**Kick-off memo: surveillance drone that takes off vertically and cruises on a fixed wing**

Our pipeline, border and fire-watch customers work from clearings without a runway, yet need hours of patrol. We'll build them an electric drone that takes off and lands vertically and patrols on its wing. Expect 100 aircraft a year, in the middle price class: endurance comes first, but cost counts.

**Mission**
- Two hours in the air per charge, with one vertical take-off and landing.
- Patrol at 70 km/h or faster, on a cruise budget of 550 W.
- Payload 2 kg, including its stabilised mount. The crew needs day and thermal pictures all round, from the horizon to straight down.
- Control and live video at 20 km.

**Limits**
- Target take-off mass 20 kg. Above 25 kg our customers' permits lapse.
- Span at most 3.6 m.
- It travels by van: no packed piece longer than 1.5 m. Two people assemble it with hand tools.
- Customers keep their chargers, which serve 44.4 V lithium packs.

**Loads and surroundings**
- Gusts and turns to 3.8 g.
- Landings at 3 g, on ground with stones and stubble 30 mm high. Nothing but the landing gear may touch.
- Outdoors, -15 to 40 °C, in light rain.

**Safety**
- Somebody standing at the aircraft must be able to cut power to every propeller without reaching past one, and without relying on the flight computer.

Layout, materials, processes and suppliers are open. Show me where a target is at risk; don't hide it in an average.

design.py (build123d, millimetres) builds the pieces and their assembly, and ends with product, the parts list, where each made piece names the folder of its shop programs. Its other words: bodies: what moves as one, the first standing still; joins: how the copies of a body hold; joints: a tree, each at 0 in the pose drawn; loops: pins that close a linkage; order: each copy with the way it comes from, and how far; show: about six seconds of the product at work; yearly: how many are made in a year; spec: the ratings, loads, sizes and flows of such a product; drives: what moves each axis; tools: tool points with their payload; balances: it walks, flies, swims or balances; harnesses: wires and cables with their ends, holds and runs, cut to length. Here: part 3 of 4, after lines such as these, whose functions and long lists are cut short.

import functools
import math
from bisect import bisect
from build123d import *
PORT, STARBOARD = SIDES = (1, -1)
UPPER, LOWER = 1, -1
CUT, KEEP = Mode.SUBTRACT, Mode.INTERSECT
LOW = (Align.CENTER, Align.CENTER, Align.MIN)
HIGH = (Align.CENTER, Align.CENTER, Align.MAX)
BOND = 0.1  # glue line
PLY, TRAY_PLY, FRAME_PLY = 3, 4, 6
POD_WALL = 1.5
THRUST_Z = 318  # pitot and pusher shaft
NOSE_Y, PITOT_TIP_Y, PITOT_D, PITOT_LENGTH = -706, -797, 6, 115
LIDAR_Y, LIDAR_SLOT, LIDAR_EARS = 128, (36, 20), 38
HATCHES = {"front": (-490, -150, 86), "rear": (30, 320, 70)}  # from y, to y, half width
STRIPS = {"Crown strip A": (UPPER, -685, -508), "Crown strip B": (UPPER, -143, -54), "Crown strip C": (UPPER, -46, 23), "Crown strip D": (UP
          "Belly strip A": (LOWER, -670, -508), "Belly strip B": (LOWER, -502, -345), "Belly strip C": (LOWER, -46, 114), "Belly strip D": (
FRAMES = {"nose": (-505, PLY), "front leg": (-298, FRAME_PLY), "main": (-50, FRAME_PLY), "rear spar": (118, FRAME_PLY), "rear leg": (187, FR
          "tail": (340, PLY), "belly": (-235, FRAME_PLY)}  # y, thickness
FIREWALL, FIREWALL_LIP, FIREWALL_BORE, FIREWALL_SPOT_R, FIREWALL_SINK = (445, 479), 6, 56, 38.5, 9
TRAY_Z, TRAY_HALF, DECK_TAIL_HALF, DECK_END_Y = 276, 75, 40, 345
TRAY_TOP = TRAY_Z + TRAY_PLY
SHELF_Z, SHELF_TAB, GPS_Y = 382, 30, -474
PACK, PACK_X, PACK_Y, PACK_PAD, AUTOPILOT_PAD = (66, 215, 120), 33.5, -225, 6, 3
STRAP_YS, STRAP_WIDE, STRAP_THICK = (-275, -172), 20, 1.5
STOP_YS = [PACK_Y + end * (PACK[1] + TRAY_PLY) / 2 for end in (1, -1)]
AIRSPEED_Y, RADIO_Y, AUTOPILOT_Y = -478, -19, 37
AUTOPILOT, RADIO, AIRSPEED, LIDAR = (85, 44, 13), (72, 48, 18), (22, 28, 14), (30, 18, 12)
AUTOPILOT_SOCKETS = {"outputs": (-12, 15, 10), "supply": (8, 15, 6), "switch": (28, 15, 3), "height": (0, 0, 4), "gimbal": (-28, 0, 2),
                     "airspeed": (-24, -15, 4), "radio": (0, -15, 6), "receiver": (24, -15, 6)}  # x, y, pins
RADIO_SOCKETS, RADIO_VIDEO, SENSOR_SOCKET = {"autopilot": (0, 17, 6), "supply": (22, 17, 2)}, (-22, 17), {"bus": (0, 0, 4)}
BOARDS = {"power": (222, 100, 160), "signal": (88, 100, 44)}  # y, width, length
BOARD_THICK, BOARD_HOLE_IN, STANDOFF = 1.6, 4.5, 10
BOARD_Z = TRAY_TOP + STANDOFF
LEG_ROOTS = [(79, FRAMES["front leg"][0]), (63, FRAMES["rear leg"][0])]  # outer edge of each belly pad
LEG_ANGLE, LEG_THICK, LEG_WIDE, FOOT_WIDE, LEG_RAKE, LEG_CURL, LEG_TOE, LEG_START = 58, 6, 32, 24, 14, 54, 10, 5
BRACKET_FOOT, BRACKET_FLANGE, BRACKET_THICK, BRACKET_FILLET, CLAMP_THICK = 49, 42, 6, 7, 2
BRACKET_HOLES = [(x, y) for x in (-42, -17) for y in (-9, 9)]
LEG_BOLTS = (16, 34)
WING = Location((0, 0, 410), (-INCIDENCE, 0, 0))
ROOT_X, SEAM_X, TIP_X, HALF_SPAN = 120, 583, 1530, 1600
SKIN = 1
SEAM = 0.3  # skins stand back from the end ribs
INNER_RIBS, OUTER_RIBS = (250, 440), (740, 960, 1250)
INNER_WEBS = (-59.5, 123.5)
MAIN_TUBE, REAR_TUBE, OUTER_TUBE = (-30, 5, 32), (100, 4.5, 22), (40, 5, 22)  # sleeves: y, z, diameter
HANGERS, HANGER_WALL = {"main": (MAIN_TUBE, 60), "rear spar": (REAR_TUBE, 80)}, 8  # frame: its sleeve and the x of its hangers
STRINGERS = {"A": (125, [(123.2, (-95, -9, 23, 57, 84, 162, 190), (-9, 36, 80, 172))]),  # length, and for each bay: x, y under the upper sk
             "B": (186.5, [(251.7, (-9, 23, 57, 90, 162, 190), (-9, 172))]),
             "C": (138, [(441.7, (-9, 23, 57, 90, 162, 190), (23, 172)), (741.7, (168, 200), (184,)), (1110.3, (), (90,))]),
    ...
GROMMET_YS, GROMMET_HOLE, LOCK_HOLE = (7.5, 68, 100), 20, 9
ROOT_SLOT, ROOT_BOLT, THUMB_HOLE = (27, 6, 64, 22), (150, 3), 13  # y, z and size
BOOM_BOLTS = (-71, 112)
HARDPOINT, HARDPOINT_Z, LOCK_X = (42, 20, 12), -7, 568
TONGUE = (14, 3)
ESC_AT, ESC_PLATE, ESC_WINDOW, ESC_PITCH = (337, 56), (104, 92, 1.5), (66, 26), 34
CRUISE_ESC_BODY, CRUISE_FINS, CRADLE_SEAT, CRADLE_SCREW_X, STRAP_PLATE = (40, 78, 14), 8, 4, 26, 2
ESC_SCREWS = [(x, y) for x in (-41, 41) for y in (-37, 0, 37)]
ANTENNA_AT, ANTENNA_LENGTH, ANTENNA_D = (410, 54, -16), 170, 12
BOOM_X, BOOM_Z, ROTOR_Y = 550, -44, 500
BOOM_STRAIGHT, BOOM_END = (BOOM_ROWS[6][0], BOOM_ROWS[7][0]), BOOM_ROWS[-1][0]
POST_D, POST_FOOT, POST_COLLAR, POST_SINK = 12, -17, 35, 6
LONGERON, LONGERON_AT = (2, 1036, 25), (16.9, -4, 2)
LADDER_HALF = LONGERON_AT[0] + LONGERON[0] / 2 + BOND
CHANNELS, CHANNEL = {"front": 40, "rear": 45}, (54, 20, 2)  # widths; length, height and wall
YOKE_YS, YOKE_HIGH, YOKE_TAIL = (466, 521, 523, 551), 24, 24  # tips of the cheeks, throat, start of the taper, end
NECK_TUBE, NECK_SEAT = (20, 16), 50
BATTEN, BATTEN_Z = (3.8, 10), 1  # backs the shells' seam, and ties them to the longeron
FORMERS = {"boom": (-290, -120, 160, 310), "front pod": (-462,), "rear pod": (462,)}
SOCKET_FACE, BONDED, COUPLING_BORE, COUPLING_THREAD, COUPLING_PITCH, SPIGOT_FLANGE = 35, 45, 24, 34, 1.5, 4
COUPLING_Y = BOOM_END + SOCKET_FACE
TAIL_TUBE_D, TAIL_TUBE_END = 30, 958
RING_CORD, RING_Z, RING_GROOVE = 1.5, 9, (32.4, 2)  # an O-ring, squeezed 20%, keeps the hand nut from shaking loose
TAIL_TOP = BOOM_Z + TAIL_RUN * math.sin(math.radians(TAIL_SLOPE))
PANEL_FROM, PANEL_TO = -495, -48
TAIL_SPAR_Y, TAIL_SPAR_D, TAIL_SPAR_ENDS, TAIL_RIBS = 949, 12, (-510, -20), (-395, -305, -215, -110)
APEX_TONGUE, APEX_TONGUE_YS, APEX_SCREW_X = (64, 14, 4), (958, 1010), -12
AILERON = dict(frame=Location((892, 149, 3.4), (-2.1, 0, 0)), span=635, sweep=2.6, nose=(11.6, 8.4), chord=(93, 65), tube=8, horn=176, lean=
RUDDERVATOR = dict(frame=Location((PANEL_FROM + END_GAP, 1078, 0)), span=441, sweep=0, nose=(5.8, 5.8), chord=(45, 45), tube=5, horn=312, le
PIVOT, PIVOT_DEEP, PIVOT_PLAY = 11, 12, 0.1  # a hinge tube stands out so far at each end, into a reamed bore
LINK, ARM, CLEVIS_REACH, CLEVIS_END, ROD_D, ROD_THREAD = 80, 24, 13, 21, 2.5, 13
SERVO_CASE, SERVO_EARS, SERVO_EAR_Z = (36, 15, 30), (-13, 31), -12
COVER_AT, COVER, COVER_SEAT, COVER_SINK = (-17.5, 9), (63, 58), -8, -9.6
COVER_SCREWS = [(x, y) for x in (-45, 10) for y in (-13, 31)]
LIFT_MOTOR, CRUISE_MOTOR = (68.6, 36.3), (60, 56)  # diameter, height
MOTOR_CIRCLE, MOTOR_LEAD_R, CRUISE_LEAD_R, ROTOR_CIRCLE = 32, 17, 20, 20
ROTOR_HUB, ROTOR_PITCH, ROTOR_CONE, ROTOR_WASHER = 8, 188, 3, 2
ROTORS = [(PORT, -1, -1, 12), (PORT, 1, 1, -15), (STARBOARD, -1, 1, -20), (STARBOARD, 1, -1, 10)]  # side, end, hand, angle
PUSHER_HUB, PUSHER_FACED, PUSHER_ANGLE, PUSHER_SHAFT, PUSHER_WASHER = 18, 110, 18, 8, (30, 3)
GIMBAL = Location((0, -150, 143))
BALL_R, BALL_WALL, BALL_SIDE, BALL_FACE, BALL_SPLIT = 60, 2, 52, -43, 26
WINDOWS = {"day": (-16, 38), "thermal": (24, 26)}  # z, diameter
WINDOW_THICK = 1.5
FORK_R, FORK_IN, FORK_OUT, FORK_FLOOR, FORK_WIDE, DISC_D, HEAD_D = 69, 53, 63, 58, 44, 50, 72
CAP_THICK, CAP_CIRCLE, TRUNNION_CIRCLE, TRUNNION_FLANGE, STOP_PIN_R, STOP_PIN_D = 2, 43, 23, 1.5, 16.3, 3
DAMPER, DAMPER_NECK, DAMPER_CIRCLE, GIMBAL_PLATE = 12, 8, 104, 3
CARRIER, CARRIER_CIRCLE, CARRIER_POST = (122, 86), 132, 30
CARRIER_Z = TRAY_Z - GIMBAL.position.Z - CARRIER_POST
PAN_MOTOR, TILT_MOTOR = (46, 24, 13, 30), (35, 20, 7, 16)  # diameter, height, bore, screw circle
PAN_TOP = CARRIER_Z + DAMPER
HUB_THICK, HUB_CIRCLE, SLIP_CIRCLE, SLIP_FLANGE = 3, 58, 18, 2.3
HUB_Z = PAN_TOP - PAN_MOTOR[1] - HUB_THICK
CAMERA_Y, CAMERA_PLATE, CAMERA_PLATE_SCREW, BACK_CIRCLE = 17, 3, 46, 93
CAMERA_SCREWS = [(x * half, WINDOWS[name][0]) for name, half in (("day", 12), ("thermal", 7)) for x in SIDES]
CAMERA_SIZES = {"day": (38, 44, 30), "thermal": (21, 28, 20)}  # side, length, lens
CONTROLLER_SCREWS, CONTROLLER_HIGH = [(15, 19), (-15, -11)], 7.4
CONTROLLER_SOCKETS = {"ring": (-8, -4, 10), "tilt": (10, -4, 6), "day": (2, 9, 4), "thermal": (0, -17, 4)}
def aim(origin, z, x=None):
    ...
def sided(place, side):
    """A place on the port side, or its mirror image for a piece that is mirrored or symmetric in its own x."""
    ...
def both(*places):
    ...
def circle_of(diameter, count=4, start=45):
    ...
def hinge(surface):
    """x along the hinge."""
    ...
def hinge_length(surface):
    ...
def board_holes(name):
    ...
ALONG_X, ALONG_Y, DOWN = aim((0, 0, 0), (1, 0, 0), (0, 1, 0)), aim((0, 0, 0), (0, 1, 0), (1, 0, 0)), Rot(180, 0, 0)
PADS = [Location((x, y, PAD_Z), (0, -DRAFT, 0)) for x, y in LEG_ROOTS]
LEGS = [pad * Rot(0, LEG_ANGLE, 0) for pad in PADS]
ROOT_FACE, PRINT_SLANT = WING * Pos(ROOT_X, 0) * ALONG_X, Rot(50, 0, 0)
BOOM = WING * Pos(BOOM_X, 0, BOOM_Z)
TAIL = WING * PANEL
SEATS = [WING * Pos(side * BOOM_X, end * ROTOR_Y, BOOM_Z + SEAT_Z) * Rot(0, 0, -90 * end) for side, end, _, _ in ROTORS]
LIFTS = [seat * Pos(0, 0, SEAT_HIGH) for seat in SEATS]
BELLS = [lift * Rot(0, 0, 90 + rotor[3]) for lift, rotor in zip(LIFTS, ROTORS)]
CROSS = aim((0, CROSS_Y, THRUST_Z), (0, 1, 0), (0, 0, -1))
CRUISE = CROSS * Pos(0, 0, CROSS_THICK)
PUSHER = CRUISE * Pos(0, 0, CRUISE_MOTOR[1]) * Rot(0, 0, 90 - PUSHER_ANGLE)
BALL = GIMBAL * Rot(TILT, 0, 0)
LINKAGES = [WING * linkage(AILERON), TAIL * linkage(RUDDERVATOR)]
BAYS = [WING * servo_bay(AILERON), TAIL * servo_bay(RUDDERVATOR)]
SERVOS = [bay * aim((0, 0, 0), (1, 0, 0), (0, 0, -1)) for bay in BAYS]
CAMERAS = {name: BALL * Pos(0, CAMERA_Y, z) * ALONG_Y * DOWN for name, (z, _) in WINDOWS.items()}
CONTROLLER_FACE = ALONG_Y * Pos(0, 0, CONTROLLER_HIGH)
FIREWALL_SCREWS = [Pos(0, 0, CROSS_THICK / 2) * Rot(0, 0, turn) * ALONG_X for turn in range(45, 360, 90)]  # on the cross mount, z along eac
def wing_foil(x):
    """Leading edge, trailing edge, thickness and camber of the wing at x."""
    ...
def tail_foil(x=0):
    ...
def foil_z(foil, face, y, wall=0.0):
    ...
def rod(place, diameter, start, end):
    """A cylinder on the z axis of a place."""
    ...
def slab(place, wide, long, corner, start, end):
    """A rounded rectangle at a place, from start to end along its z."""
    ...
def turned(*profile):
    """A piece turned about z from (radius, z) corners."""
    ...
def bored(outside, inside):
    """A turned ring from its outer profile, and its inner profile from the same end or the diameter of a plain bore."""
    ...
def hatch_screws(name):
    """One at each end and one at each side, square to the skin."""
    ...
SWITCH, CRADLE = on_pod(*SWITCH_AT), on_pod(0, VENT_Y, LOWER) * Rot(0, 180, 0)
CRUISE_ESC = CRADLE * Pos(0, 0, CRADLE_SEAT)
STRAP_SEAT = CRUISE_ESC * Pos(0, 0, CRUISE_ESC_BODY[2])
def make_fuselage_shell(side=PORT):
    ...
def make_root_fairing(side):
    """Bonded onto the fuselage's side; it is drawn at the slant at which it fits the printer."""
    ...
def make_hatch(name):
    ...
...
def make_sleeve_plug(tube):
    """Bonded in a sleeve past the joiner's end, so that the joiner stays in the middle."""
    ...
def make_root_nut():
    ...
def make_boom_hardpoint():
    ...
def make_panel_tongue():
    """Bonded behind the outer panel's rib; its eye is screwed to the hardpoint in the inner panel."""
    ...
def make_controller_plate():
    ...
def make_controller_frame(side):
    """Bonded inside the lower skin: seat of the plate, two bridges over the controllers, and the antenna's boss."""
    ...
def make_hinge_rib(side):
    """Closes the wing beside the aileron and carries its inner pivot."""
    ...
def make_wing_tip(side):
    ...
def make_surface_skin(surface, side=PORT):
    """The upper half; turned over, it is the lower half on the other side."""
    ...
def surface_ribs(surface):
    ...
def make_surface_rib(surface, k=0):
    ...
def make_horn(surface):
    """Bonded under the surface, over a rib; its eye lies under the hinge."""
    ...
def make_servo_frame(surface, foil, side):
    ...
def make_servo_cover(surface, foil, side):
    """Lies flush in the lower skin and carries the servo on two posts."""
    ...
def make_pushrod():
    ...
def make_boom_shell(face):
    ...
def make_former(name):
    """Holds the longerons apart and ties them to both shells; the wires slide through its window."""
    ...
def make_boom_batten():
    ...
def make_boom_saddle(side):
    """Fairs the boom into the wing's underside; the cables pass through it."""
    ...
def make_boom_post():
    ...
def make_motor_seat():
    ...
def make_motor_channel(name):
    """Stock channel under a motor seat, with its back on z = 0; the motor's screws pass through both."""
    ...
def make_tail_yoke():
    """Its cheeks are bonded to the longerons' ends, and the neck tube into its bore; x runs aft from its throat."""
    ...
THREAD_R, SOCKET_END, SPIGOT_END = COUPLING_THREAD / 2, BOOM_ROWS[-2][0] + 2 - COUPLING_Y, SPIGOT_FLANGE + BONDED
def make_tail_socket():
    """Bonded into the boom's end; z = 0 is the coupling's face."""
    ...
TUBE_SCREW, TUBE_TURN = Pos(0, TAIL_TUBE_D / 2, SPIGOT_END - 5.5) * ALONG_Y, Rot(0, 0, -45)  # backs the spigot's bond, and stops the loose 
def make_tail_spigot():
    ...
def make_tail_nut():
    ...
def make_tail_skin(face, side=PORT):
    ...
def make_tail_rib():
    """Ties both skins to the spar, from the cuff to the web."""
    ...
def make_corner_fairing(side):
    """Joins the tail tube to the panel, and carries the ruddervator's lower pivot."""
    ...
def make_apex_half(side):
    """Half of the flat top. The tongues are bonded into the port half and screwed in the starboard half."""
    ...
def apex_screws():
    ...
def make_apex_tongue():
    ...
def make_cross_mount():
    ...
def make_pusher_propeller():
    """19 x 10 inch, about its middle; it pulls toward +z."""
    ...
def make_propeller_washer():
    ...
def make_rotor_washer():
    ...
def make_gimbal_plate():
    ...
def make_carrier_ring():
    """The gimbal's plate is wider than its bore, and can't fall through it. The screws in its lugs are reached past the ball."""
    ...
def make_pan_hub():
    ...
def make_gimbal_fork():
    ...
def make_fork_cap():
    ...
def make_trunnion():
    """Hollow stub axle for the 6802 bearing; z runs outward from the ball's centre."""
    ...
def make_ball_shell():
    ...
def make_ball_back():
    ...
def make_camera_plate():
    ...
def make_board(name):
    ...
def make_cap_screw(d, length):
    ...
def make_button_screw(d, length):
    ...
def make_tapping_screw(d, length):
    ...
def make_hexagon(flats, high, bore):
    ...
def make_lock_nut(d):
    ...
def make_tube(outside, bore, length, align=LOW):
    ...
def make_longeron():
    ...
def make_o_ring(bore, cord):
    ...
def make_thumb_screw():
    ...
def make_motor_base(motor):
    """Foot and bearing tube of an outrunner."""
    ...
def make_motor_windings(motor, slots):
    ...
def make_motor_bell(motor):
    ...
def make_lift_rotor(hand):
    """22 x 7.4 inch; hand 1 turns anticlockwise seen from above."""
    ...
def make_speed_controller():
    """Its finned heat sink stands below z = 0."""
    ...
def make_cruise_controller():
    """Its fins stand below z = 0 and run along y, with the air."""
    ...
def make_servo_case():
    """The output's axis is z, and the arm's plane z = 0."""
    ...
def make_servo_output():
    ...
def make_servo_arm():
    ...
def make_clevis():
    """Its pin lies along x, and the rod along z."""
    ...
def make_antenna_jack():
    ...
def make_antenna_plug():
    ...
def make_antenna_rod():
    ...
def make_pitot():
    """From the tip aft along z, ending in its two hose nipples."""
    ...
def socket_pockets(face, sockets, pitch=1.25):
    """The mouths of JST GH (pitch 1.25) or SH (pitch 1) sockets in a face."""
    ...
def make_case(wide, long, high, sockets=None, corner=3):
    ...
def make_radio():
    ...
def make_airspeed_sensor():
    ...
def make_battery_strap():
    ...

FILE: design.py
def make_satellite_receiver():
    with BuildPart() as part:
        Cylinder(25, 15, align=LOW)
        fillet(part.edges().sort_by(Axis.Z)[-1], 5)
    return part.part


def make_lidar():
    with BuildPart() as part:
        add([make_case(*LIDAR, SENSOR_SOCKET, 2), slab(Pos(), 45, 10, 3, 0, 2)])
        with GridLocations(12, 1, 2, 1):
            Cylinder(5.5, 4, align=HIGH)
        with GridLocations(LIDAR_EARS, 1, 2, 1):
            Hole(1.6)
    return part.part


def make_push_button():
    return turned((0, -18), (5, -18), (5, -10), (6, -10), (6, 0), (8, 0), (8, 2), (4.5, 2), (4.5, 4), (0, 4))  # M12 x 0.75


def make_grommet():
    r, half = GROMMET_HOLE / 2, PLY / 2
    return bored([(r + 1.5, -half - 2), (r + 1.5, -half), (r, -half), (r, half), (r + 1.5, half), (r + 1.5, half + 2)], GROMMET_HOLE - 5)


def make_blanking_plug():
    r = LOCK_HOLE / 2
    return turned((0, 1), (r, 1), (r + 1.5, 0.3), (r + 1.5, 0), (r, 0), (r, -SKIN), (r + 0.5, -SKIN - 0.1), (r - 0.5, -3), (0, -3))


def make_damper_rubber():
    """A hollow ball that is buttoned into a plate at each end; z = 0 is its middle."""
    r, seat = DAMPER_NECK / 2, DAMPER / 2
    end = [(r + 1.5, seat), (r, seat), (r, seat + GIMBAL_PLATE), (r + 1.2, seat + GIMBAL_PLATE), (r, seat + GIMBAL_PLATE + 2), (r - 2, seat + GIMBAL_PLATE + 2), (r - 2, seat - 1), (r + 0.7, seat - 1)]
    with BuildPart() as part:
        with BuildSketch(Plane.XZ):
            with BuildLine():
                for face in (UPPER, LOWER):
                    Polyline(*((x, face * z) for x, z in end))
                for (x, z), belly in ((end[0], 8), (end[-1], 6.8)):
                    ThreePointArc((x, z), (belly, 0), (x, -z))
            make_face()
        revolve(axis=Axis.Z)
    return part.part


def make_gimbal_stator(motor):
    d, high, bore, circle = motor
    with BuildPart() as part:
        add(turned((bore / 2, 0), (d / 2, 0), (d / 2, 7), (d / 2 - 3, 7), (d / 2 - 3, high - 6.1), (bore / 2, high - 6.1)))
        with Locations(*circle_of(circle)):
            Cylinder(1.5 if motor == PAN_MOTOR else 1, 5, align=LOW, mode=CUT)
    return part.part


def make_gimbal_rotor(motor):
    d, high, bore, circle = motor
    with BuildPart() as part:
        add(turned((bore / 2, high), (bore / 2, high - 6), (d / 2 - 2.95, high - 6), (d / 2 - 2.95, 7.5), (d / 2, 7.5), (d / 2, high - 1), (d / 2 - 1, high)))
        with Locations(*((x, y, high) for x, y in circle_of(circle))):
            Cylinder(1.5 if motor == PAN_MOTOR else 1, 5.6, align=HIGH, mode=CUT)
    return part.part


def make_slip_ring_body():
    with BuildPart() as part:
        add(turned((0, SLIP_FLANGE), (11.5, SLIP_FLANGE), (11.5, 0), (6.2, 0), (6.2, -23), (3.95, -23), (3.95, -12), (0, -12)))
        with Locations(*circle_of(SLIP_CIRCLE, 2, 0)):
            Hole(1.2)
    return part.part


def camera_socket(name):
    return Pos(CAMERA_SIZES[name][0] / 2, 0, 8) * ALONG_X


def make_camera(name):
    """Its back lies on z = 0, and it looks along z."""
    side, long, lens = CAMERA_SIZES[name]
    with BuildPart() as part:
        add(slab(Pos(), side, side, 2, 0, long))
        Cylinder(lens / 2, CAMERA_Y - BALL_FACE - 4, align=LOW)
        add(socket_pockets(camera_socket(name), {name: (0, 0, 4)}, 1), mode=CUT)
        with Locations(*((x, 0) for x, z in CAMERA_SCREWS if z == WINDOWS[name][0])):
            Cylinder(1, 5, align=LOW, mode=CUT)
    return part.part


def make_gimbal_controller():
    with BuildPart() as part:
        add(slab(Pos(0, 0, 4) * ALONG_Y, 37, 37, 3, 3, CONTROLLER_HIGH))
        add([rod(Pos(x, 0, z) * ALONG_Y, 4.5, 0, 3) for x, z in CONTROLLER_SCREWS])
        add([rod(Pos(x, 0, z) * ALONG_Y, 2.3, 0, CONTROLLER_HIGH) for x, z in CONTROLLER_SCREWS], mode=CUT)
        add(socket_pockets(CONTROLLER_FACE, CONTROLLER_SOCKETS, 1), mode=CUT)
    return part.part


# ---------------------------------------------------------------- assembly

def spanwise(tube, x):
    """A tube's middle, x out along the wing."""
    return WING * Pos(x, *tube[:2]) * ALONG_X


def at(places, part):
    return [place * part for place in places]


def spots(place, points, z=0.0, turn=Pos()):
    return [place * Pos(x, y, z) * turn for x, y in points]


def flipped(place):
    """Both places of a piece that is symmetric in its own y."""
    return [place, sided(place, STARBOARD) * Rot(0, 0, 180)]


def halves(frame, side):
    """Where a control surface's skin serves: on top on its own side, turned over on the other."""
    return [sided(frame, side), sided(frame, -side) * Rot(0, 180, 0)]


# Stock carbon tubes: outside, bore, from
# The sleeves of fuselage and wings are bonded while they sit on one jig with two ground pins; the rear ones have the play that takes up what is left
TUBES = {"Centre main sleeve": (32, 30.1, -ROOT_X, ROOT_X), "Centre rear sleeve": (22, 20.3, -ROOT_X, ROOT_X),
         "Main sleeve": (32, 30.1, ROOT_X, SEAM_X - SEAM), "Rear sleeve": (22, 20.3, ROOT_X, INNER_RIBS[0] + 5),
         "Outer sleeve": (22, 20.1, INNER_RIBS[1] - 5, SEAM_X), "Outer spar": (22, 20.1, SEAM_X, OUTER_RIBS[2] + 5),
         "Main joiner": (30, 27, -INNER_RIBS[1], INNER_RIBS[1]), "Rear joiner": (20, 18, -INNER_RIBS[0], INNER_RIBS[0]),
         "Outer joiner": (20, 18, INNER_RIBS[1], OUTER_RIBS[0] + 20), "Tail tube": (TAIL_TUBE_D, 28, COUPLING_Y + SPIGOT_FLANGE, TAIL_TUBE_END),
         "Tail spar": (TAIL_SPAR_D, 10, *TAIL_SPAR_ENDS), "Neck tube": (*NECK_TUBE, YOKE_YS[1], COUPLING_Y + SOCKET_END + NECK_SEAT),
         "Aileron hinge tube": (AILERON["tube"], 6, -PIVOT, round(hinge_length(AILERON)) + PIVOT),
         "Ruddervator hinge tube": (RUDDERVATOR["tube"], 3, -PIVOT, RUDDERVATOR["span"] + PIVOT)}
STUB_RIB_X = ROOT_X - POD_WALL - BOND - PLY / 2
ESC_BAY, ANTENNA = WING * esc_bay(), WING * Pos(*ANTENNA_AT)
ESCS = spots(ESC_BAY, [(0, -ESC_PITCH / 2), (0, ESC_PITCH / 2)], ESC_PLATE[2])
SURFACES = [WING * AILERON["frame"], TAIL * RUDDERVATOR["frame"]]
HINGES = [WING * hinge(AILERON), TAIL * hinge(RUDDERVATOR)]
DRIVEN_ARM, IDLE_ARM = GIMBAL * ALONG_X, GIMBAL * ALONG_X * DOWN
PAN, TILT_STATOR = GIMBAL * Pos(0, 0, PAN_TOP) * DOWN, BALL * ALONG_X * Pos(0, 0, FORK_IN - TILT_MOTOR[1])
DAMPERS = spots(GIMBAL, circle_of(DAMPER_CIRCLE, 4, 0), CARRIER_Z + DAMPER / 2)
CAMERA_BACK = BALL * Pos(0, CAMERA_Y + CAMERA_PLATE, 0)
HATCH_SCREWS = [screw for name in HATCHES for screw in hatch_screws(name)]
BOARD_POSTS = [(x, BOARDS[name][0] + y) for name in BOARDS for x, y in board_holes(name)]


def on_upper_skin(x, y):
    z = lambda y: foil_z(wing_foil(x), UPPER, y)
    return WING * aim((x, y, z(y)), (0, z(y - 0.5) - z(y + 0.5), 1), (1, 0, 0))


def make_carbon_tube(name):
    outside, bore, start, end = TUBES[name]
    with BuildPart() as part:
        with BuildSketch(Plane.XY.offset(start)):
            Circle(outside / 2)
            Circle(bore / 2, mode=CUT)
        extrude(amount=end - start)
        if name == "Tail tube":  # ordered cut and drilled
            add(rod(Pos(0, 0, COUPLING_Y) * TUBE_SCREW, 3.2, -3, 1), mode=CUT)
    return part.part


if __name__ == "__main__":
    m2x6, m2x10, m4x12 = (make_cap_screw(*size) for size in ((2, 6), (2, 10), (4, 12)))
    b3x6, b3x8, b4x8, b4x12 = (make_button_screw(*size) for size in ((3, 6), (3, 8), (4, 8), (4, 12)))
    tapping, insert = make_tapping_screw(2.2, 6.5), make_tube(4, 3, 4, HIGH)
    hardpoints = [WING * Pos(BOOM_X, y, HARDPOINT_Z) for y in BOOM_BOLTS]
    formers = {name: both(*(BOOM * Pos(0, y) for y in ys)) for name, ys in FORMERS.items()}
    locks = [WING * Pos(LOCK_X, y, HARDPOINT_Z + HARDPOINT[2]) for y in BOOM_BOLTS]
    eyes = both(*(link * Pos(0, y, -ARM) * turn for link in LINKAGES for y, turn in ((-LINK, ALONG_Y), (0, ALONG_Y * DOWN))))
    assembly = Compound(children=[
        Location() * make_fuselage_shell(PORT),  # Port fuselage shell-1
        Location() * make_fuselage_shell(STARBOARD),  # Starboard fuselage shell-1
        PRINT_SLANT.inverse() * make_root_fairing(PORT),  # Port root fairing-1
        PRINT_SLANT.inverse() * make_root_fairing(STARBOARD),  # Starboard root fairing-1
        Location() * make_hatch("front"),  # Front hatch-1
        Location() * make_hatch("rear"),  # Rear hatch-1
        Location() * make_hatch_ledge("front"),  # Front hatch ledge-1
        Location() * make_hatch_ledge("rear"),  # Rear hatch ledge-1
        Location() * make_hatch_seal("front"),  # Front hatch seal-1
        Location() * make_hatch_seal("rear"),  # Rear hatch seal-1
        Location() * make_seam_strip("Crown strip A"),  # Crown strip A-1
        Location() * make_seam_strip("Crown strip B"),  # Crown strip B-1
        Location() * make_seam_strip("Crown strip C"),  # Crown strip C-1
        Location() * make_seam_strip("Crown strip D"),  # Crown strip D-1
        Location() * make_seam_strip("Belly strip A"),  # Belly strip A-1
        Location() * make_seam_strip("Belly strip B"),  # Belly strip B-1
        Location() * make_seam_strip("Belly strip C"),  # Belly strip C-1
        Location() * make_seam_strip("Belly strip D"),  # Belly strip D-1
        *at([screw * Pos(0, 0, -POD_WALL - 0.3) for screw in HATCH_SCREWS], make_tube(5, 4, 6, HIGH)),  # Hatch insert
        *at(HATCH_SCREWS, b4x8),  # Hatch screw
        Pos(0, FRAMES["nose"][0]) * make_frame("nose"),  # Nose frame-1
        Pos(0, FRAMES["front leg"][0]) * make_frame("front leg"),  # Front leg frame-1
        Pos(0, FRAMES["main"][0]) * make_frame("main"),  # Main frame-1
        Pos(0, FRAMES["rear spar"][0]) * make_frame("rear spar"),  # Rear spar frame-1
        *at(both(Pos(HANGERS["main"][1], 0) * Pos(sleeve_centre(MAIN_TUBE))), make_spar_hanger("main")),  # Main hanger
        *at(both(Pos(HANGERS["rear spar"][1], 0) * Pos(sleeve_centre(REAR_TUBE))), make_spar_hanger("rear spar")),  # Rear spar hanger
        Pos(0, FRAMES["rear leg"][0]) * make_frame("rear leg"),  # Rear leg frame-1
        Pos(0, FRAMES["tail"][0]) * make_frame("tail"),  # Tail frame-1
        Pos(0, FRAMES["belly"][0]) * make_frame("belly"),  # Belly frame-1
        Location() * make_firewall(),  # Firewall-1
        Location() * make_controller_cradle(),  # Controller cradle-1
        CRUISE_ESC * make_cruise_controller(),  # Cruise controller-1
        STRAP_SEAT * make_controller_strap(),  # Controller strap-1
        *at(both(STRAP_SEAT * Pos(CRADLE_SCREW_X, 0)), insert),  # Cradle insert
        *at(both(STRAP_SEAT * Pos(CRADLE_SCREW_X, 0, STRAP_PLATE)), b3x6),  # Cradle screw
        *at(both(WING * Pos(STUB_RIB_X, 0)), make_stub_rib()),  # Stub rib
        Pos(0, 0, TRAY_Z) * make_battery_tray(),  # Battery tray-1
        *at([Pos(0, y, TRAY_Z) for y in STOP_YS], make_battery_stop()),  # Battery stop
        *at(both(Pos(TRAY_HALF - TRAY_PLY / 2, 0, TRAY_TOP)), make_battery_rail()),  # Battery rail
        Pos(0, PACK_Y, TRAY_TOP) * make_battery_pad(),  # Battery pad-1
        Pos(0, 0, TRAY_Z) * make_avionics_deck(),  # Avionics deck-1
        Pos(0, GPS_Y, SHELF_Z) * make_receiver_shelf(),  # Receiver shelf-1
        spanwise(MAIN_TUBE, 0) * make_carbon_tube("Centre main sleeve"),  # Centre main sleeve-1
        spanwise(REAR_TUBE, 0) * make_carbon_tube("Centre rear sleeve"),  # Centre rear sleeve-1
        spanwise(MAIN_TUBE, 0) * make_carbon_tube("Main joiner"),  # Main joiner-1
        spanwise(REAR_TUBE, 0) * make_carbon_tube("Rear joiner"),  # Rear joiner-1
        Pos(0, NOSE_Y, THRUST_Z) * ALONG_Y * DOWN * make_pitot_bush(),  # Pitot bush-1
        Pos(0, PITOT_TIP_Y, THRUST_Z) * ALONG_Y * make_pitot(),  # Pitot tube-1

        *at(both(Pos(PACK_X, PACK_Y, TRAY_TOP + PACK_PAD)), make_case(*PACK, corner=4)),  # Battery pack
        *at([Pos(0, y, TRAY_Z) for y in STRAP_YS], make_battery_strap()),  # Battery strap
        Pos(0, GPS_Y, SHELF_Z + PLY) * make_satellite_receiver(),  # Satellite receiver-1
        Pos(0, AIRSPEED_Y, TRAY_TOP) * make_airspeed_sensor(),  # Airspeed sensor-1
        Pos(0, RADIO_Y, TRAY_TOP) * make_radio(),  # Data radio-1
        Pos(0, AUTOPILOT_Y, TRAY_TOP) * make_autopilot_pad(),  # Autopilot pad-1
        Pos(0, AUTOPILOT_Y, TRAY_TOP + AUTOPILOT_PAD) * make_case(*AUTOPILOT, AUTOPILOT_SOCKETS),  # Autopilot-1
        Pos(0, LIDAR_Y, TRAY_TOP) * make_lidar(),  # Height sensor-1
        *at(both(Pos(LIDAR_EARS / 2, LIDAR_Y, TRAY_TOP + 2)), make_button_screw(3, 12)),  # Sensor screw
        *at(both(Pos(LIDAR_EARS / 2, LIDAR_Y, TRAY_Z) * DOWN), make_lock_nut(3)),  # Sensor nut
        SWITCH * make_push_button(),  # Motor stop switch-1
        sided(SWITCH, STARBOARD) * make_push_button(),  # Arming switch-1
        *at(both(SWITCH * Pos(0, 0, -POD_WALL - 0.25) * DOWN), make_hexagon(14, 2, 12)),  # Switch nut
        Pos(0, BOARDS["power"][0], BOARD_Z) * make_board("power"),  # Power board-1
        Pos(0, BOARDS["signal"][0], BOARD_Z) * make_board("signal"),  # Signal board-1
        *at(spots(Pos(), BOARD_POSTS, TRAY_TOP), make_hexagon(5.5, STANDOFF, 3)),  # Standoff
        *at(spots(Pos(), BOARD_POSTS, TRAY_Z, DOWN), b3x8),  # Standoff screw
        *at(spots(Pos(), BOARD_POSTS, BOARD_Z + BOARD_THICK), b3x6),  # Board screw

        PADS[0] * Pos(-LEG_ROOTS[0][0], 0, POD_WALL) * make_leg_bar(0),  # Front leg bar-1

        PADS[1] * Pos(-LEG_ROOTS[1][0], 0, POD_WALL) * make_leg_bar(1),  # Rear leg bar-1
        *at([flipped(pad)[k] for k in (0, 1) for pad in PADS], make_leg_bracket()),  # Leg bracket
        *at(both(*(spot for pad in PADS for spot in spots(pad, BRACKET_HOLES, -BRACKET_THICK, DOWN))), make_button_screw(4, 16)),  # Bracket screw
        *at(LEGS, make_leg(PORT)),  # Port leg
        *at([sided(leg, STARBOARD) for leg in LEGS], make_leg(STARBOARD)),  # Starboard leg
        *at([flipped(leg * Pos(0, 0, LEG_THICK))[k] for k in (0, 1) for leg in LEGS], make_leg_clamp()),  # Leg clamp plate
        *at(both(*(leg * Pos(LEG_BOLTS[0], 0, -BRACKET_THICK) * DOWN for leg in LEGS)), make_button_screw(4, 30)),  # Upper leg bolt
        *at(both(*(leg * Pos(LEG_BOLTS[1], 0, -BRACKET_THICK) * DOWN for leg in LEGS)), make_button_screw(4, 20)),  # Lower leg bolt
        *at(both(*(leg * Pos(s, 0, LEG_THICK + CLAMP_THICK) for leg in LEGS for s in LEG_BOLTS)), make_lock_nut(4)),  # Leg nut

        WING * make_inner_skin(UPPER, PORT),  # Port inner upper skin-1
        WING * make_inner_skin(LOWER, PORT),  # Port inner lower skin-1
        WING * make_inner_skin(UPPER, STARBOARD),  # Starboard inner upper skin-1
        WING * make_inner_skin(LOWER, STARBOARD),  # Starboard inner lower skin-1
        *at(both(WING * Pos(ROOT_X + PLY / 2, 0)), make_root_rib()),  # Root rib
        *at(both(WING * Pos(INNER_RIBS[0], 0)), make_inner_rib(0)),  # Inner rib A
        *at(both(WING * Pos(INNER_RIBS[1], 0)), make_inner_rib(1)),  # Inner rib B
        *at(both(WING * Pos(SEAM_X - PLY / 2, 0)), make_inner_seam_rib()),  # Inner seam rib
        *at(both(WING * Pos(SEAM_X + PLY / 2, 0)), make_outer_seam_rib()),  # Outer seam rib
        *at(flipped(WING * Pos(0, INNER_WEBS[0])), make_inner_web(0)),  # Front spar web
        *at(flipped(WING * Pos(0, INNER_WEBS[1])), make_inner_web(1)),  # Rear spar web
        *at(stringer_places("A"), make_stringer("A")),  # Stringer A
        *at(stringer_places("B"), make_stringer("B")),  # Stringer B
        *at(stringer_places("C"), make_stringer("C")),  # Stringer C
        *at(stringer_places("D"), make_stringer("D")),  # Stringer D
        *at(stringer_places("E"), make_stringer("E")),  # Stringer E
        *at(stringer_places("F"), make_stringer("F")),  # Stringer F
        *at(stringer_places("G"), make_stringer("G")),  # Stringer G
        WING * cuff_place("inner") * make_cuff("inner", PORT),  # Port inner cuff-1
        sided(WING * cuff_place("inner"), STARBOARD) * make_cuff("inner", STARBOARD),  # Starboard inner cuff-1
        WING * cuff_place("outer") * make_cuff("outer", PORT),  # Port outer cuff-1
        sided(WING * cuff_place("outer"), STARBOARD) * make_cuff("outer", STARBOARD),  # Starboard outer cuff-1
        *at(both(*(spanwise(grommet, INNER_RIBS[1]) for grommet in GROMMETS)), make_grommet()),  # Rib grommet
        *at(both(spanwise(MAIN_TUBE, 0)), make_carbon_tube("Main sleeve")),  # Main sleeve
        *at(both(spanwise(REAR_TUBE, 0)), make_carbon_tube("Rear sleeve")),  # Rear sleeve
        *at(both(spanwise(OUTER_TUBE, 0)), make_carbon_tube("Outer sleeve")),  # Outer sleeve
        *at(both(spanwise(MAIN_TUBE, INNER_RIBS[1] + SEAM)), make_sleeve_plug(MAIN_TUBE)),  # Main sleeve plug
        *at(both(spanwise(REAR_TUBE, INNER_RIBS[0] + SEAM)), make_sleeve_plug(REAR_TUBE)),  # Rear sleeve plug
        *at(both(spanwise(ROOT_BOLT, ROOT_X + PLY)), make_root_nut()),  # Root nut
        *at(both(spanwise(ROOT_BOLT, STUB_RIB_X - PLY / 2) * DOWN), make_thumb_screw()),  # Wing thumb screw
        *at([flipped(place)[k] for k in (0, 1) for place in hardpoints], make_boom_hardpoint()),  # Boom hardpoint
        WING * make_controller_frame(PORT),  # Port controller frame-1
        WING * make_controller_frame(STARBOARD),  # Starboard controller frame-1
        *at(both(ESC_BAY), make_controller_plate()),  # Controller plate
        *at(both(*spots(ESC_BAY, ESC_SCREWS, ESC_PLATE[2], DOWN)), insert),  # Plate insert
        *at(both(*spots(ESC_BAY, ESC_SCREWS, 0, DOWN)), b3x6),  # Plate screw
        *at([flipped(place)[k] for k in (0, 1) for place in ESCS], make_speed_controller()),  # Speed controller
        *at(both(ANTENNA * Pos(0, 0, 3)), make_antenna_jack()),  # Antenna jack
        *at(both(ANTENNA * DOWN), make_hexagon(8, 2, 6.35)),  # Antenna nut
        *at(both(ANTENNA * DOWN * Pos(0, 0, 3)), make_antenna_plug()),  # Antenna plug
        *at(both(ANTENNA * DOWN * Pos(0, 0, 3)), make_antenna_rod()),  # Antenna rod

        WING * make_outer_skin(UPPER, PORT),  # Port outer upper skin-1
        WING * make_outer_skin(LOWER, PORT),  # Port outer lower skin-1
        WING * make_outer_skin(UPPER, STARBOARD),  # Starboard outer upper skin-1
        WING * make_outer_skin(LOWER, STARBOARD),  # Starboard outer lower skin-1
        *at(both(WING * Pos(OUTER_RIBS[0], 0)), make_outer_rib(0)),  # Outer rib A
        *at(both(WING * Pos(OUTER_RIBS[1], 0)), make_outer_rib(1)),  # Outer rib B
        *at(both(WING * Pos(OUTER_RIBS[2], 0)), make_outer_rib(2)),  # Outer rib C
        *at(flipped(WING * OUTER_WEB), make_outer_web()),  # Outer spar web
        *at(flipped(WING * AILERON_WEB), make_aileron_web()),  # Aileron spar web
        *at(both(spanwise(OUTER_TUBE, 0)), make_carbon_tube("Outer spar")),  # Outer spar
        *at(both(spanwise(OUTER_TUBE, 0)), make_carbon_tube("Outer joiner")),  # Outer joiner
        *at([flipped(place)[k] for k in (0, 1) for place in locks], make_panel_tongue()),  # Panel tongue
        *at(both(*(lock * Pos(0, 0, TONGUE[1]) for lock in locks)), m4x12),  # Panel screw
        *at(both(*(on_upper_skin(LOCK_X, y) for y in BOOM_BOLTS)), make_blanking_plug()),  # Blanking plug
        WING * make_hinge_rib(PORT),  # Port hinge rib-1
        WING * make_hinge_rib(STARBOARD),  # Starboard hinge rib-1
        WING * make_wing_tip(PORT),  # Port wing tip-1
        WING * make_wing_tip(STARBOARD),  # Starboard wing tip-1

        *at(halves(SURFACES[0], PORT), make_surface_skin(AILERON, PORT)),  # Aileron skin A
        *at(halves(SURFACES[0], STARBOARD), make_surface_skin(AILERON, STARBOARD)),  # Aileron skin B
        *at(both(SURFACES[0] * Pos(surface_ribs(AILERON)[0], 0)), make_surface_rib(AILERON, 0)),  # Aileron rib A
        *at(both(SURFACES[0] * Pos(surface_ribs(AILERON)[1], 0)), make_surface_rib(AILERON, 1)),  # Aileron rib B
        *at(both(SURFACES[0] * Pos(surface_ribs(AILERON)[2], 0)), make_surface_rib(AILERON, 2)),  # Aileron rib C
        *at(both(HINGES[0] * ALONG_X), make_carbon_tube("Aileron hinge tube")),  # Aileron hinge tube
        *at(both(HINGES[0] * Pos(AILERON["horn"], 0)), make_horn(AILERON)),  # Aileron horn
        *at([place * turn for place in halves(SURFACES[1], PORT) for turn in (Pos(), Location((RUDDERVATOR["span"], 0, 0), (0, 180, 0)))], make_surface_skin(RUDDERVATOR)),  # Ruddervator skin
        *at(both(*(SURFACES[1] * Pos(x, 0) for x in surface_ribs(RUDDERVATOR))), make_surface_rib(RUDDERVATOR)),  # Ruddervator rib
        *at(both(HINGES[1] * ALONG_X), make_carbon_tube("Ruddervator hinge tube")),  # Ruddervator hinge tube
        *at(both(HINGES[1] * Pos(RUDDERVATOR["horn"], 0)), make_horn(RUDDERVATOR)),  # Ruddervator horn
        WING * make_servo_frame(AILERON, wing_foil, PORT),  # Port wing servo frame-1
        WING * make_servo_frame(AILERON, wing_foil, STARBOARD),  # Starboard wing servo frame-1
        WING * make_servo_cover(AILERON, wing_foil, PORT),  # Port wing servo cover-1
        WING * make_servo_cover(AILERON, wing_foil, STARBOARD),  # Starboard wing servo cover-1
        TAIL * make_servo_frame(RUDDERVATOR, tail_foil, PORT),  # Port tail servo frame-1
        sided(TAIL, STARBOARD) * make_servo_frame(RUDDERVATOR, tail_foil, STARBOARD),  # Starboard tail servo frame-1
        TAIL * make_servo_cover(RUDDERVATOR, tail_foil, PORT),  # Port tail servo cover-1
        sided(TAIL, STARBOARD) * make_servo_cover(RUDDERVATOR, tail_foil, STARBOARD),  # Starboard tail servo cover-1
        *at(both(*(spot for bay in BAYS for spot in spots(bay, COVER_SCREWS, COVER_SINK, DOWN))), tapping),  # Cover screw
        *at(both(*SERVOS), make_servo_case()),  # Servo case
        *at(both(*SERVOS), make_servo_output()),  # Servo output
        *at(both(*(servo * Rot(0, 0, 90) for servo in SERVOS)), make_servo_arm()),  # Servo arm
        *at(both(*(servo * Pos(0, 0, 1) for servo in SERVOS)), b3x6),  # Servo arm screw
        *at(both(*(servo * Pos(0, y, SERVO_EAR_Z) for servo in SERVOS for y in SERVO_EARS)), tapping),  # Servo screw
        *at(both(*(link * Pos(0, CLEVIS_REACH - LINK, -ARM) * ALONG_Y for link in LINKAGES)), make_pushrod()),  # Pushrod
        *at(eyes, make_clevis()),  # Clevis
        *at([eye * Pos(0, 0, CLEVIS_END) for eye in eyes], make_hexagon(5, 2, ROD_D)),  # Pushrod nut
        *at([eye * Pos(-3, 0) * ALONG_X for eye in eyes], make_tube(2, 0, 6)),  # Clevis pin

        *at(both(BOOM), make_boom_shell(UPPER)),  # Upper boom shell
        *at(both(BOOM), make_boom_shell(LOWER)),  # Lower boom shell
        *at(both(*(BOOM * place for place in both(Pos(*LONGERON_AT)))), make_longeron()),  # Boom longeron
        *at(formers["boom"], make_former("boom")),  # Boom former
        *at(formers["front pod"], make_former("front pod")),  # Front pod former
        *at(formers["rear pod"], make_former("rear pod")),  # Rear pod former
        *at(both(*(BOOM * Location((side * (LADDER_HALF + BATTEN[0] / 2), sum(BOOM_STRAIGHT) / 2, BATTEN_Z), (0, 0, 90)) for side in SIDES)), make_boom_batten()),  # Boom batten
        *at([seat * DOWN for seat in SEATS[::2]], make_motor_channel("front")),  # Front motor channel
        *at([seat * DOWN for seat in SEATS[1::2]], make_motor_channel("rear")),  # Rear motor channel
        *at(flipped(BOOM * Pos(0, YOKE_YS[1]) * Rot(0, 0, 90)), make_tail_yoke()),  # Tail yoke
        *at(both(BOOM * ALONG_Y), make_carbon_tube("Neck tube")),  # Neck tube
        WING * make_boom_saddle(PORT),  # Port boom saddle-1
        WING * make_boom_saddle(STARBOARD),  # Starboard boom saddle-1
        *at(both(*(BOOM * Pos(0, y, POST_FOOT) for y in BOOM_BOLTS)), make_boom_post()),  # Boom post
        *at(both(*(BOOM * Pos(0, y, POST_FOOT + POST_SINK) * DOWN for y in BOOM_BOLTS)), make_cap_screw(5, 60)),  # Boom bolt
        *at(SEATS, make_motor_seat()),  # Motor seat
        *at([spot for seat in SEATS for spot in spots(seat, circle_of(MOTOR_CIRCLE), -CHANNEL[2], DOWN)], m4x12),  # Motor screw
        *at(LIFTS, make_motor_base(LIFT_MOTOR)),  # Lift motor base
        *at(LIFTS, make_motor_windings(LIFT_MOTOR, 24)),  # Lift motor windings
        *at(BELLS, make_motor_bell(LIFT_MOTOR)),  # Lift motor bell
        *at([bell * Pos(0, 0, LIFT_MOTOR[1]) for bell, rotor in zip(BELLS, ROTORS) if rotor[2] > 0], make_lift_rotor(1)),  # Lift propeller CCW
        *at([bell * Pos(0, 0, LIFT_MOTOR[1]) for bell, rotor in zip(BELLS, ROTORS) if rotor[2] < 0], make_lift_rotor(-1)),  # Lift propeller CW
        *at([bell * Pos(0, 0, LIFT_MOTOR[1] + ROTOR_HUB) for bell in BELLS], make_rotor_washer()),  # Rotor washer
        *at([spot for bell in BELLS for spot in spots(bell, circle_of(ROTOR_CIRCLE), LIFT_MOTOR[1] + ROTOR_HUB + ROTOR_WASHER)], make_cap_screw(3, 16)),  # Rotor screw

        *at(both(BOOM * Pos(0, COUPLING_Y) * ALONG_Y), make_tail_socket()),  # Tail socket
        *at(both(BOOM * Pos(0, COUPLING_Y) * ALONG_Y * TUBE_TURN), make_tail_spigot()),  # Tail spigot
        *at(both(BOOM * Pos(0, COUPLING_Y) * ALONG_Y), make_tail_nut()),  # Tail nut
        *at(both(BOOM * Pos(0, COUPLING_Y + RING_Z) * ALONG_Y), make_o_ring(TAIL_TUBE_D, RING_CORD)),  # Friction ring
        *at(both(BOOM * ALONG_Y * TUBE_TURN), make_carbon_tube("Tail tube")),  # Tail tube
        *at(both(BOOM * Pos(0, COUPLING_Y) * ALONG_Y * TUBE_TURN * TUBE_SCREW), b3x6),  # Tail tube screw
        TAIL * make_corner_fairing(PORT),  # Port corner fairing-1
        sided(TAIL, STARBOARD) * make_corner_fairing(STARBOARD),  # Starboard corner fairing-1
        *at([TAIL, sided(TAIL * Pos(PANEL_FROM + PANEL_TO, 0), STARBOARD)], make_tail_skin(UPPER)),  # Upper tail skin
        TAIL * make_tail_skin(LOWER, PORT),  # Port lower tail skin-1
        sided(TAIL, STARBOARD) * make_tail_skin(LOWER, STARBOARD),  # Starboard lower tail skin-1
        *at(both(TAIL * Pos(0, TAIL_SPAR_Y) * ALONG_X), make_carbon_tube("Tail spar")),  # Tail spar
        *at(flipped(TAIL * TAIL_WEB), make_tail_web()),  # Tail spar web
        *at(both(*(TAIL * Pos(x, 0) for x in TAIL_RIBS)), make_tail_rib()),  # Tail rib
        *at(both(TAIL * cuff_place("tail")), make_cuff("tail")),  # Tail cuff
        WING * make_apex_half(PORT),  # Port apex half-1
        WING * make_apex_half(STARBOARD),  # Starboard apex half-1
        *at([WING * Pos(0, y, TAIL_TOP) for y in APEX_TONGUE_YS], make_apex_tongue()),  # Apex tongue
        *at([WING * screw for screw in apex_screws()], b4x12),  # Apex screw

        CROSS * make_cross_mount(),  # Cross mount-1
        *at([CROSS * screw * Pos(0, 0, FIREWALL_SPOT_R) for screw in FIREWALL_SCREWS], b4x12),  # Firewall screw
        *at(spots(CROSS, circle_of(MOTOR_CIRCLE), 0, DOWN), make_cap_screw(4, 14)),  # Cruise motor screw
        CRUISE * make_motor_base(CRUISE_MOTOR),  # Cruise motor base-1
        CRUISE * make_motor_windings(CRUISE_MOTOR, 12),  # Cruise motor windings-1
        CRUISE * make_motor_bell(CRUISE_MOTOR),  # Cruise motor bell-1
        PUSHER * Pos(0, 0, PUSHER_HUB / 2) * DOWN * make_pusher_propeller(),  # Pusher propeller-1
        PUSHER * Pos(0, 0, PUSHER_HUB) * make_propeller_washer(),  # Pusher washer-1
        PUSHER * Pos(0, 0, PUSHER_HUB + PUSHER_WASHER[1]) * make_lock_nut(8),  # Pusher nut-1

        GIMBAL * Pos(0, 0, CARRIER_Z - GIMBAL_PLATE) * make_carrier_ring(),  # Carrier ring-1
        *at(DAMPERS, make_damper_rubber()),  # Damper rubber
        *at(spots(GIMBAL, circle_of(CARRIER_CIRCLE), CARRIER_Z), make_hexagon(5.5, CARRIER_POST, 3)),  # Carrier post
        *at(spots(GIMBAL, circle_of(CARRIER_CIRCLE), CARRIER_Z + CARRIER_POST + TRAY_PLY), make_button_screw(3, 12)),  # Upper carrier screw
        *at(spots(GIMBAL, circle_of(CARRIER_CIRCLE), CARRIER_Z - GIMBAL_PLATE, DOWN), b3x8),  # Lower carrier screw
        GIMBAL * Pos(0, 0, PAN_TOP) * make_gimbal_plate(),  # Gimbal plate-1
        PAN * make_gimbal_stator(PAN_MOTOR),  # Pan motor stator-1
        PAN * make_gimbal_rotor(PAN_MOTOR),  # Pan motor rotor-1
        *at(spots(GIMBAL, circle_of(PAN_MOTOR[3]), PAN_TOP + GIMBAL_PLATE), b3x6),  # Pan stator screw
        *at(spots(GIMBAL, circle_of(PAN_MOTOR[3]), HUB_Z, DOWN), b3x8),  # Pan rotor screw
        GIMBAL * Pos(0, 0, PAN_TOP + GIMBAL_PLATE) * make_slip_ring_body(),  # Slip ring body-1
        GIMBAL * Pos(0, 0, PAN_TOP + GIMBAL_PLATE - 12.1) * make_tube(7.8, 0, 18, HIGH),  # Slip ring rotor-1
        *at(spots(GIMBAL, circle_of(SLIP_CIRCLE, 2, 0), PAN_TOP + GIMBAL_PLATE + SLIP_FLANGE), make_cap_screw(2, 5)),  # Slip ring screw
        GIMBAL * Pos(0, 0, HUB_Z) * make_pan_hub(),  # Pan hub-1
        *at(spots(GIMBAL, circle_of(HUB_CIRCLE), HUB_Z), insert),  # Hub insert
        *at(spots(GIMBAL, circle_of(HUB_CIRCLE), HUB_Z + HUB_THICK), b3x8),  # Hub screw
        GIMBAL * make_gimbal_fork(),  # Gimbal fork-1
        *at([arm * Pos(0, 0, FORK_OUT) for arm in (DRIVEN_ARM, IDLE_ARM)], make_fork_cap()),  # Fork cap
        *at([spot for arm in (DRIVEN_ARM, IDLE_ARM) for spot in spots(arm, circle_of(CAP_CIRCLE, 2, 0), FORK_OUT + CAP_THICK)], tapping),  # Fork cap screw
        IDLE_ARM * make_trunnion(),  # Trunnion-1
        *at(spots(IDLE_ARM, circle_of(TRUNNION_CIRCLE, 3, 90), FORK_FLOOR + TRUNNION_FLANGE), tapping),  # Trunnion screw
        IDLE_ARM * Pos(STOP_PIN_R, 0, FORK_FLOOR - 8) * make_tube(STOP_PIN_D, 0, 8),  # Tilt stop pin-1
        IDLE_ARM * Pos(0, 0, BALL_SIDE - 5) * make_tube(17.9, 15, 5),  # Tilt bearing inner ring-1
        IDLE_ARM * Pos(0, 0, BALL_SIDE - 5) * make_tube(24, 18, 5),  # Tilt bearing outer ring-1
        TILT_STATOR * make_gimbal_stator(TILT_MOTOR),  # Tilt motor stator-1
        DRIVEN_ARM * Pos(0, 0, FORK_IN - TILT_MOTOR[1]) * make_gimbal_rotor(TILT_MOTOR),  # Tilt motor rotor-1
        *at(spots(TILT_STATOR, circle_of(TILT_MOTOR[3]), -2, DOWN), m2x6),  # Tilt stator screw
        *at(spots(DRIVEN_ARM, circle_of(TILT_MOTOR[3]), FORK_FLOOR), m2x10),  # Tilt rotor screw
        BALL * make_ball_shell(),  # Ball shell-1
        BALL * make_ball_back(),  # Ball back-1
        *at(spots(BALL * ALONG_Y, circle_of(BACK_CIRCLE), BALL_SPLIT + 2), tapping),  # Ball screw
        BALL * Pos(0, BALL_FACE, WINDOWS["day"][0]) * ALONG_Y * make_tube(WINDOWS["day"][1], 0, WINDOW_THICK),  # Day window-1
        BALL * Pos(0, BALL_FACE, WINDOWS["thermal"][0]) * ALONG_Y * make_tube(WINDOWS["thermal"][1], 0, WINDOW_THICK),  # Thermal window-1
        CAMERAS["day"] * make_camera("day"),  # Day camera-1
        CAMERAS["thermal"] * make_camera("thermal"),  # Thermal camera-1
        BALL * Pos(0, CAMERA_Y, 0) * make_camera_plate(),  # Camera plate-1
        *at([CAMERA_BACK * Pos(x, 0, z) * ALONG_Y for x, z in CAMERA_SCREWS], m2x6),  # Camera screw
        *at([CAMERA_BACK * Pos(0, 0, end * CAMERA_PLATE_SCREW) * ALONG_Y for end in (1, -1)], make_tapping_screw(2.2, 9.5)),  # Camera plate screw
        CAMERA_BACK * make_gimbal_controller(),  # Gimbal controller-1
        *at([CAMERA_BACK * Pos(x, CONTROLLER_HIGH, z) * ALONG_Y for x, z in CONTROLLER_SCREWS], m2x10),  # Gimbal controller screw
    ])


# ---------------------------------------------------------------- pieces, joins and order

SIDE_NAMES = {PORT: "Port", STARBOARD: "Starboard"}
GREY, BLACK, CHARCOAL = "#969c96 paint", "black anodised", "#2e3033 plastic"
UP, BELOW, AFT, AHEAD = (0, 0, 1), (0, 0, -1), (0, 1, 0), (0, -1, 0)


def made(material, finish, *names):
    return {name: {"folder": name.lower().replace(" ", "_"), "material": material, "finish": finish} for name in names}


def pairs(*names):
    return [f"{side} {name}" for name in names for side in SIDE_NAMES.values()]


def standard(size, *names):
    return {name: {"bought": size, **({"finish": "stainless steel"} if size.startswith(("ISO7380", "ISO4762")) else {})} for name in names}


def unit(sold_as, material, finish, grams, *threads, **more):
    return {"bought": sold_as, "material": material, "finish": finish, "grams": grams, **({"threads": list(threads)} if threads else {}), **more}


def thread(d, pitch, z0, z1, xy=(0, 0), male=False):
    return {"male": male, "d": d, "pitch": pitch, "from": [*xy, z0], "to": [*xy, z1]}


def copies(name, count, batch=0):
    """The names of one batch of a piece's copies."""
    return [f"{name}-{batch * count + k + 1}" for k in range(count)]


def point(place, *xyz):
    return [round(v, 3) for v in (place * Pos(*xyz)).position]


def way(place, *xyz):
    return [round(v, 6) for v in (place * Pos(*xyz)).position - place.position]


def put(names, origin=None, travel=30):
    return {"put": [names] if isinstance(names, str) else names, **({"from": list(origin), "travel": travel} if origin else {})}


def led(names, *moves):
    return {**put(names), "path": [list(move) for move in moves]}


def group(name, steps, origin, travel):
    return [{"group": name, "steps": steps}, put("@" + name, origin, travel)]


def joined(how, host, *names):
    return [[name, host, how] for name in names]


LIFT_UNIT = "brushless outrunner motor 6215, 180 KV, 24N28P, 44.4 V 58 A 2685 W, sensorless"
CRUISE_UNIT = "brushless outrunner motor 5230, 190 KV, 44.4 V 55 A 2400 W, shaft M8, sensorless"
SERVO_UNIT = "digital wing servo 36 x 15 x 30, steel gears, potentiometer, 7.4 V, 1.5 N m"
PAN_UNIT = "hollow-shaft brushless gimbal motor 4108 with magnetic encoder, 12 V, 0.2 N m"
TILT_UNIT = "hollow-shaft brushless gimbal motor 2808 with magnetic encoder, 12 V, 0.1 N m"
SLIP_UNIT, ANTENNA_UNIT = "capsule slip ring 12.4 mm, 10 circuits of 2 A and a 75 ohm coaxial channel for HD-SDI", "glass-fibre rod antenna 170 mm, SMA plug"
PIECES = {
    **made("PC", GREY, *pairs("fuselage shell", "inner upper skin", "inner lower skin", "outer upper skin", "outer lower skin", "lower tail skin"),
           "Front hatch", "Rear hatch", "Upper tail skin", "Upper boom shell", "Lower boom shell", "Aileron skin A", "Aileron skin B", "Ruddervator skin"),
    **made("PA12", GREY, *pairs("root fairing", "wing tip", "boom saddle", "corner fairing", "apex half", "wing servo cover", "tail servo cover", "hinge rib", "controller frame")),
    **made("PA12", CHARCOAL, *pairs("wing servo frame", "tail servo frame"), "Front hatch ledge", "Rear hatch ledge", "Aileron horn", "Ruddervator horn",
           "Gimbal fork", "Fork cap", "Ball shell", "Ball back", "Firewall", "Controller cradle", *STRIPS),
    **made("PC", "grey plastic", *pairs("inner cuff", "outer cuff"), "Tail cuff"),
    **made("spruce", "spruce", *(f"Stringer {name}" for name in STRINGERS), "Boom batten"),
    **made("plywood", "black paint", *(f"{name.capitalize()} frame" for name in FRAMES), "Main hanger", "Rear spar hanger",
           "Battery tray", "Battery stop", "Battery rail", "Avionics deck", "Receiver shelf"),
    **made("plywood", "plywood", "Main sleeve plug", "Rear sleeve plug", *(f"{name.capitalize()} former" for name in FORMERS),
           "Stub rib", "Root rib", "Inner rib A", "Outer seam rib", "Outer rib A", "Outer rib B", "Outer rib C", "Aileron rib A", "Aileron rib B", "Aileron rib C",
           "Ruddervator rib", "Tail rib", "Front spar web", "Rear spar web", "Outer spar web", "Aileron spar web", "Tail spar web"),
    **made("foam", "black foam", "Battery pad", "Autopilot pad"),
    **made("aluminium 7075-T6", BLACK, *pairs("leg"), "Tail socket", "Tail spigot", "Tail nut", "Rotor washer", "Cross mount"),
    **made("aluminium 7075-T6", "aluminium", "Front leg bar", "Rear leg bar", "Leg bracket", "Leg clamp plate", "Panel tongue", "Apex tongue"),
    **made("aluminium 6061-T6", BLACK, "Motor seat", "Pusher washer", "Gimbal plate", "Carrier ring", "Pan hub", "Camera plate", "Controller strap", "Tail yoke"),
    **made("aluminium 6061-T6", "aluminium", "Inner rib B", "Inner seam rib", "Boom hardpoint", "Boom post", "Root nut", "Trunnion"),
    **made("aluminium 6063-T6", BLACK, "Front motor channel", "Rear motor channel"),
    **made("aluminium 6061-T6", GREY, "Controller plate", "Pitot bush"),
    **made("beech", "cherry", "Pusher propeller"),
    **made("stainless steel 304", "stainless steel", "Pushrod"),
    **made("FR4", "green", "Power board", "Signal board"),
    **standard("ISO7380 M3x6", "Board screw", "Plate screw", "Servo arm screw", "Pan stator screw", "Cradle screw", "Tail tube screw"),
    **standard("ISO7380 M3x8", "Standoff screw", "Pan rotor screw", "Hub screw", "Lower carrier screw"),
    **standard("ISO7380 M4x8", "Hatch screw"), **standard("ISO7380 M4x12", "Apex screw", "Firewall screw"),
    **standard("ISO7380 M4x16", "Bracket screw"), **standard("ISO7380 M4x20", "Lower leg bolt"), **standard("ISO7380 M4x30", "Upper leg bolt"),
    **standard("ISO4762 M2x5", "Slip ring screw"), **standard("ISO4762 M2x6", "Tilt stator screw", "Camera screw"),
    **standard("ISO4762 M2x10", "Tilt rotor screw", "Gimbal controller screw"), **standard("ISO4762 M3x16", "Rotor screw"),
    **standard("ISO4762 M4x12", "Motor screw", "Panel screw"), **standard("ISO4762 M4x14", "Cruise motor screw"), **standard("ISO4762 M5x60", "Boom bolt"),
    **standard("TAPPING 2.2x6.5", "Cover screw", "Servo screw", "Fork cap screw", "Trunnion screw", "Ball screw"), **standard("TAPPING 2.2x9.5", "Camera plate screw"),
    **standard("ISO7380 M3x12", "Sensor screw", "Upper carrier screw"), **standard("ISO4032 M2.5", "Pushrod nut"),
    **standard("ISO10511 M3", "Sensor nut"), **standard("ISO10511 M4", "Leg nut"), **standard("ISO7040 M8", "Pusher nut"),
    **standard("INSERT M3x4", "Plate insert", "Hub insert", "Cradle insert"), **standard("INSERT M4x6", "Hatch insert"),
    **standard("ISO2338 2x6", "Clevis pin"), **standard("ISO2338 3x8", "Tilt stop pin"),
    **standard("ORING 30x1.5", "Friction ring"),
    **standard("BEARING 6802", "Tilt bearing inner ring", "Tilt bearing outer ring"),
    **{name: unit(f"roll-wrapped carbon fibre tube {d} x {bore} x {end - start}, mostly lengthwise fibre", "carbon fibre", "black", round(0.00122 * (d * d - bore * bore) * (end - start)))
       for name, (d, bore, start, end) in TUBES.items()},
    "Boom longeron": unit(f"pultruded carbon fibre strip 25 x 2 x {LONGERON[1]}", "carbon fibre", "black", 81),
    "Lift motor base": unit(LIFT_UNIT, "aluminium", BLACK, 45, *(thread(4, 0.7, 0, 6, xy) for xy in circle_of(MOTOR_CIRCLE))),
    "Lift motor windings": unit(LIFT_UNIT, "copper on silicon steel", "copper", 142),
    "Lift motor bell": unit(LIFT_UNIT, "aluminium and steel", BLACK, 105, *(thread(3, 0.5, LIFT_MOTOR[1], LIFT_MOTOR[1] - 7.5, xy) for xy in circle_of(ROTOR_CIRCLE))),
    "Cruise motor base": unit(CRUISE_UNIT, "aluminium", BLACK, 60, *(thread(4, 0.7, 0, 6, xy) for xy in circle_of(MOTOR_CIRCLE))),
    "Cruise motor windings": unit(CRUISE_UNIT, "copper on silicon steel", "copper", 280),
    "Cruise motor bell": unit(CRUISE_UNIT, "aluminium and steel", BLACK, 170, thread(8, 1.25, CRUISE_MOTOR[1] + 16, CRUISE_MOTOR[1] + 33, male=True)),
    **{f"Lift propeller {hand}": unit(f"carbon fibre propeller 22 x 7.4 inch, {hand}", "carbon fibre", "#35373b plastic", 56) for hand in ("CW", "CCW")},
    "Speed controller": unit("brushless speed controller 80 A, 12S 50 V, with heat sink", "aluminium", BLACK, 75),
    "Cruise controller": unit("brushless speed controller 100 A, 12S 50 V, potted, with heat sink", "aluminium", BLACK, 115),
    "Servo case": unit(SERVO_UNIT, "aluminium", BLACK, 38),
    "Servo output": unit(SERVO_UNIT, "steel", "steel", 2, thread(3, 0.5, -1, -7)),
    "Servo arm": unit("aluminium servo arm 24 mm, 25-tooth spline", "aluminium", "#8c1c24 paint", 2),
    "Clevis": unit("model clevis M2.5, pin 2", "stainless steel", "stainless steel", 2, thread(2.5, 0.45, CLEVIS_END, CLEVIS_REACH - 2)),
    "Battery pack": unit("lithium polymer battery 12S 44.4 V 16 Ah 710 Wh, 160 A, with protection board, pre-charge and thermistor, SB50 lead", "lithium polymer", "#24344c plastic", 3400),
    "Battery strap": unit("hook-and-loop strap 20 x 600", "fabric", "black", 14, flexible=True),
    "Autopilot": unit("VTOL autopilot with two damped IMUs and barometer, 5 V 3 W", "aluminium", BLACK, 60),
    "Satellite receiver": unit("GNSS receiver with compass, 50 mm, 5 V", "ABS", "black plastic", 32),
    "Airspeed sensor": unit("digital airspeed sensor MS4525DO in its case, 5 V", "ABS", "black plastic", 8),
    "Data radio": unit("data and video radio with HD-SDI encoder, 20 km, two SMA, 12 V 8 W", "aluminium", BLACK, 95),
    "Height sensor": unit("single-point laser range finder, 12 m, 5 V", "ABS", "black plastic", 8),
    "Arming switch": unit("sealed panel push button 12 mm with lamp, IP67", "stainless steel", BLACK, 8, thread(12, 0.75, 0, -10, male=True)),
    "Motor stop switch": unit("sealed latching panel push button 12 mm, gold contacts, IP67", "stainless steel", "red plastic", 8, thread(12, 0.75, 0, -10, male=True)),
    "Switch nut": unit("panel nut M12 x 0.75", "brass", "nickel", 1, thread(12, 0.75, 0, 2)),
    "Pitot tube": unit("pitot-static tube 6 x 115", "stainless steel", "#55524a paint", 12),
    "Standoff": unit("brass spacer M3 x 10, hexagon 5.5, tapped through", "brass", "brass", 1.8, thread(3, 0.5, 0, STANDOFF)),
    "Wing thumb screw": unit("knurled thumb screw M5 x 16, long collar, head 20 x 42", "aluminium", BLACK, 14, thread(5, 0.8, 0, -16, male=True)),
    "Antenna jack": unit("SMA bulkhead jack, right angle", "brass", "nickel", 4, thread(6.35, 0.706, 0, -11, male=True)),
    "Antenna nut": unit("SMA panel nut 1/4-36", "brass", "nickel", 0.5, thread(6.35, 0.706, 0, 2)),

    "Antenna plug": unit(ANTENNA_UNIT, "brass", "nickel", 8, thread(6.35, 0.706, 0, 5)),
    "Antenna rod": unit(ANTENNA_UNIT, "glass fibre", "#d8dad8 plastic", 18),
    "Carrier post": unit("aluminium spacer M3 x 30, hexagon 5.5, tapped through", "aluminium", BLACK, 1.6, thread(3, 0.5, 0, CARRIER_POST)),
    "Rib grommet": unit("rubber grommet for a 20 hole in 3 sheet, bore 15", "rubber EPDM", "black", 1.5),
    "Blanking plug": unit("rubber blanking plug for a 9 hole in 1 sheet", "rubber EPDM", "#969c96 plastic", 0.3),
    **{f"{name.capitalize()} hatch seal": unit("self-adhesive closed-cell EPDM foam tape 3 x 1.6", "foam", "black foam", 1) for name in HATCHES},
    "Damper rubber": unit("hollow silicone gimbal damper ball 16 x 12, for 8 holes, 2.5 N/mm", "silicone, 30 shore a", "black", 1.5, flexible=True),
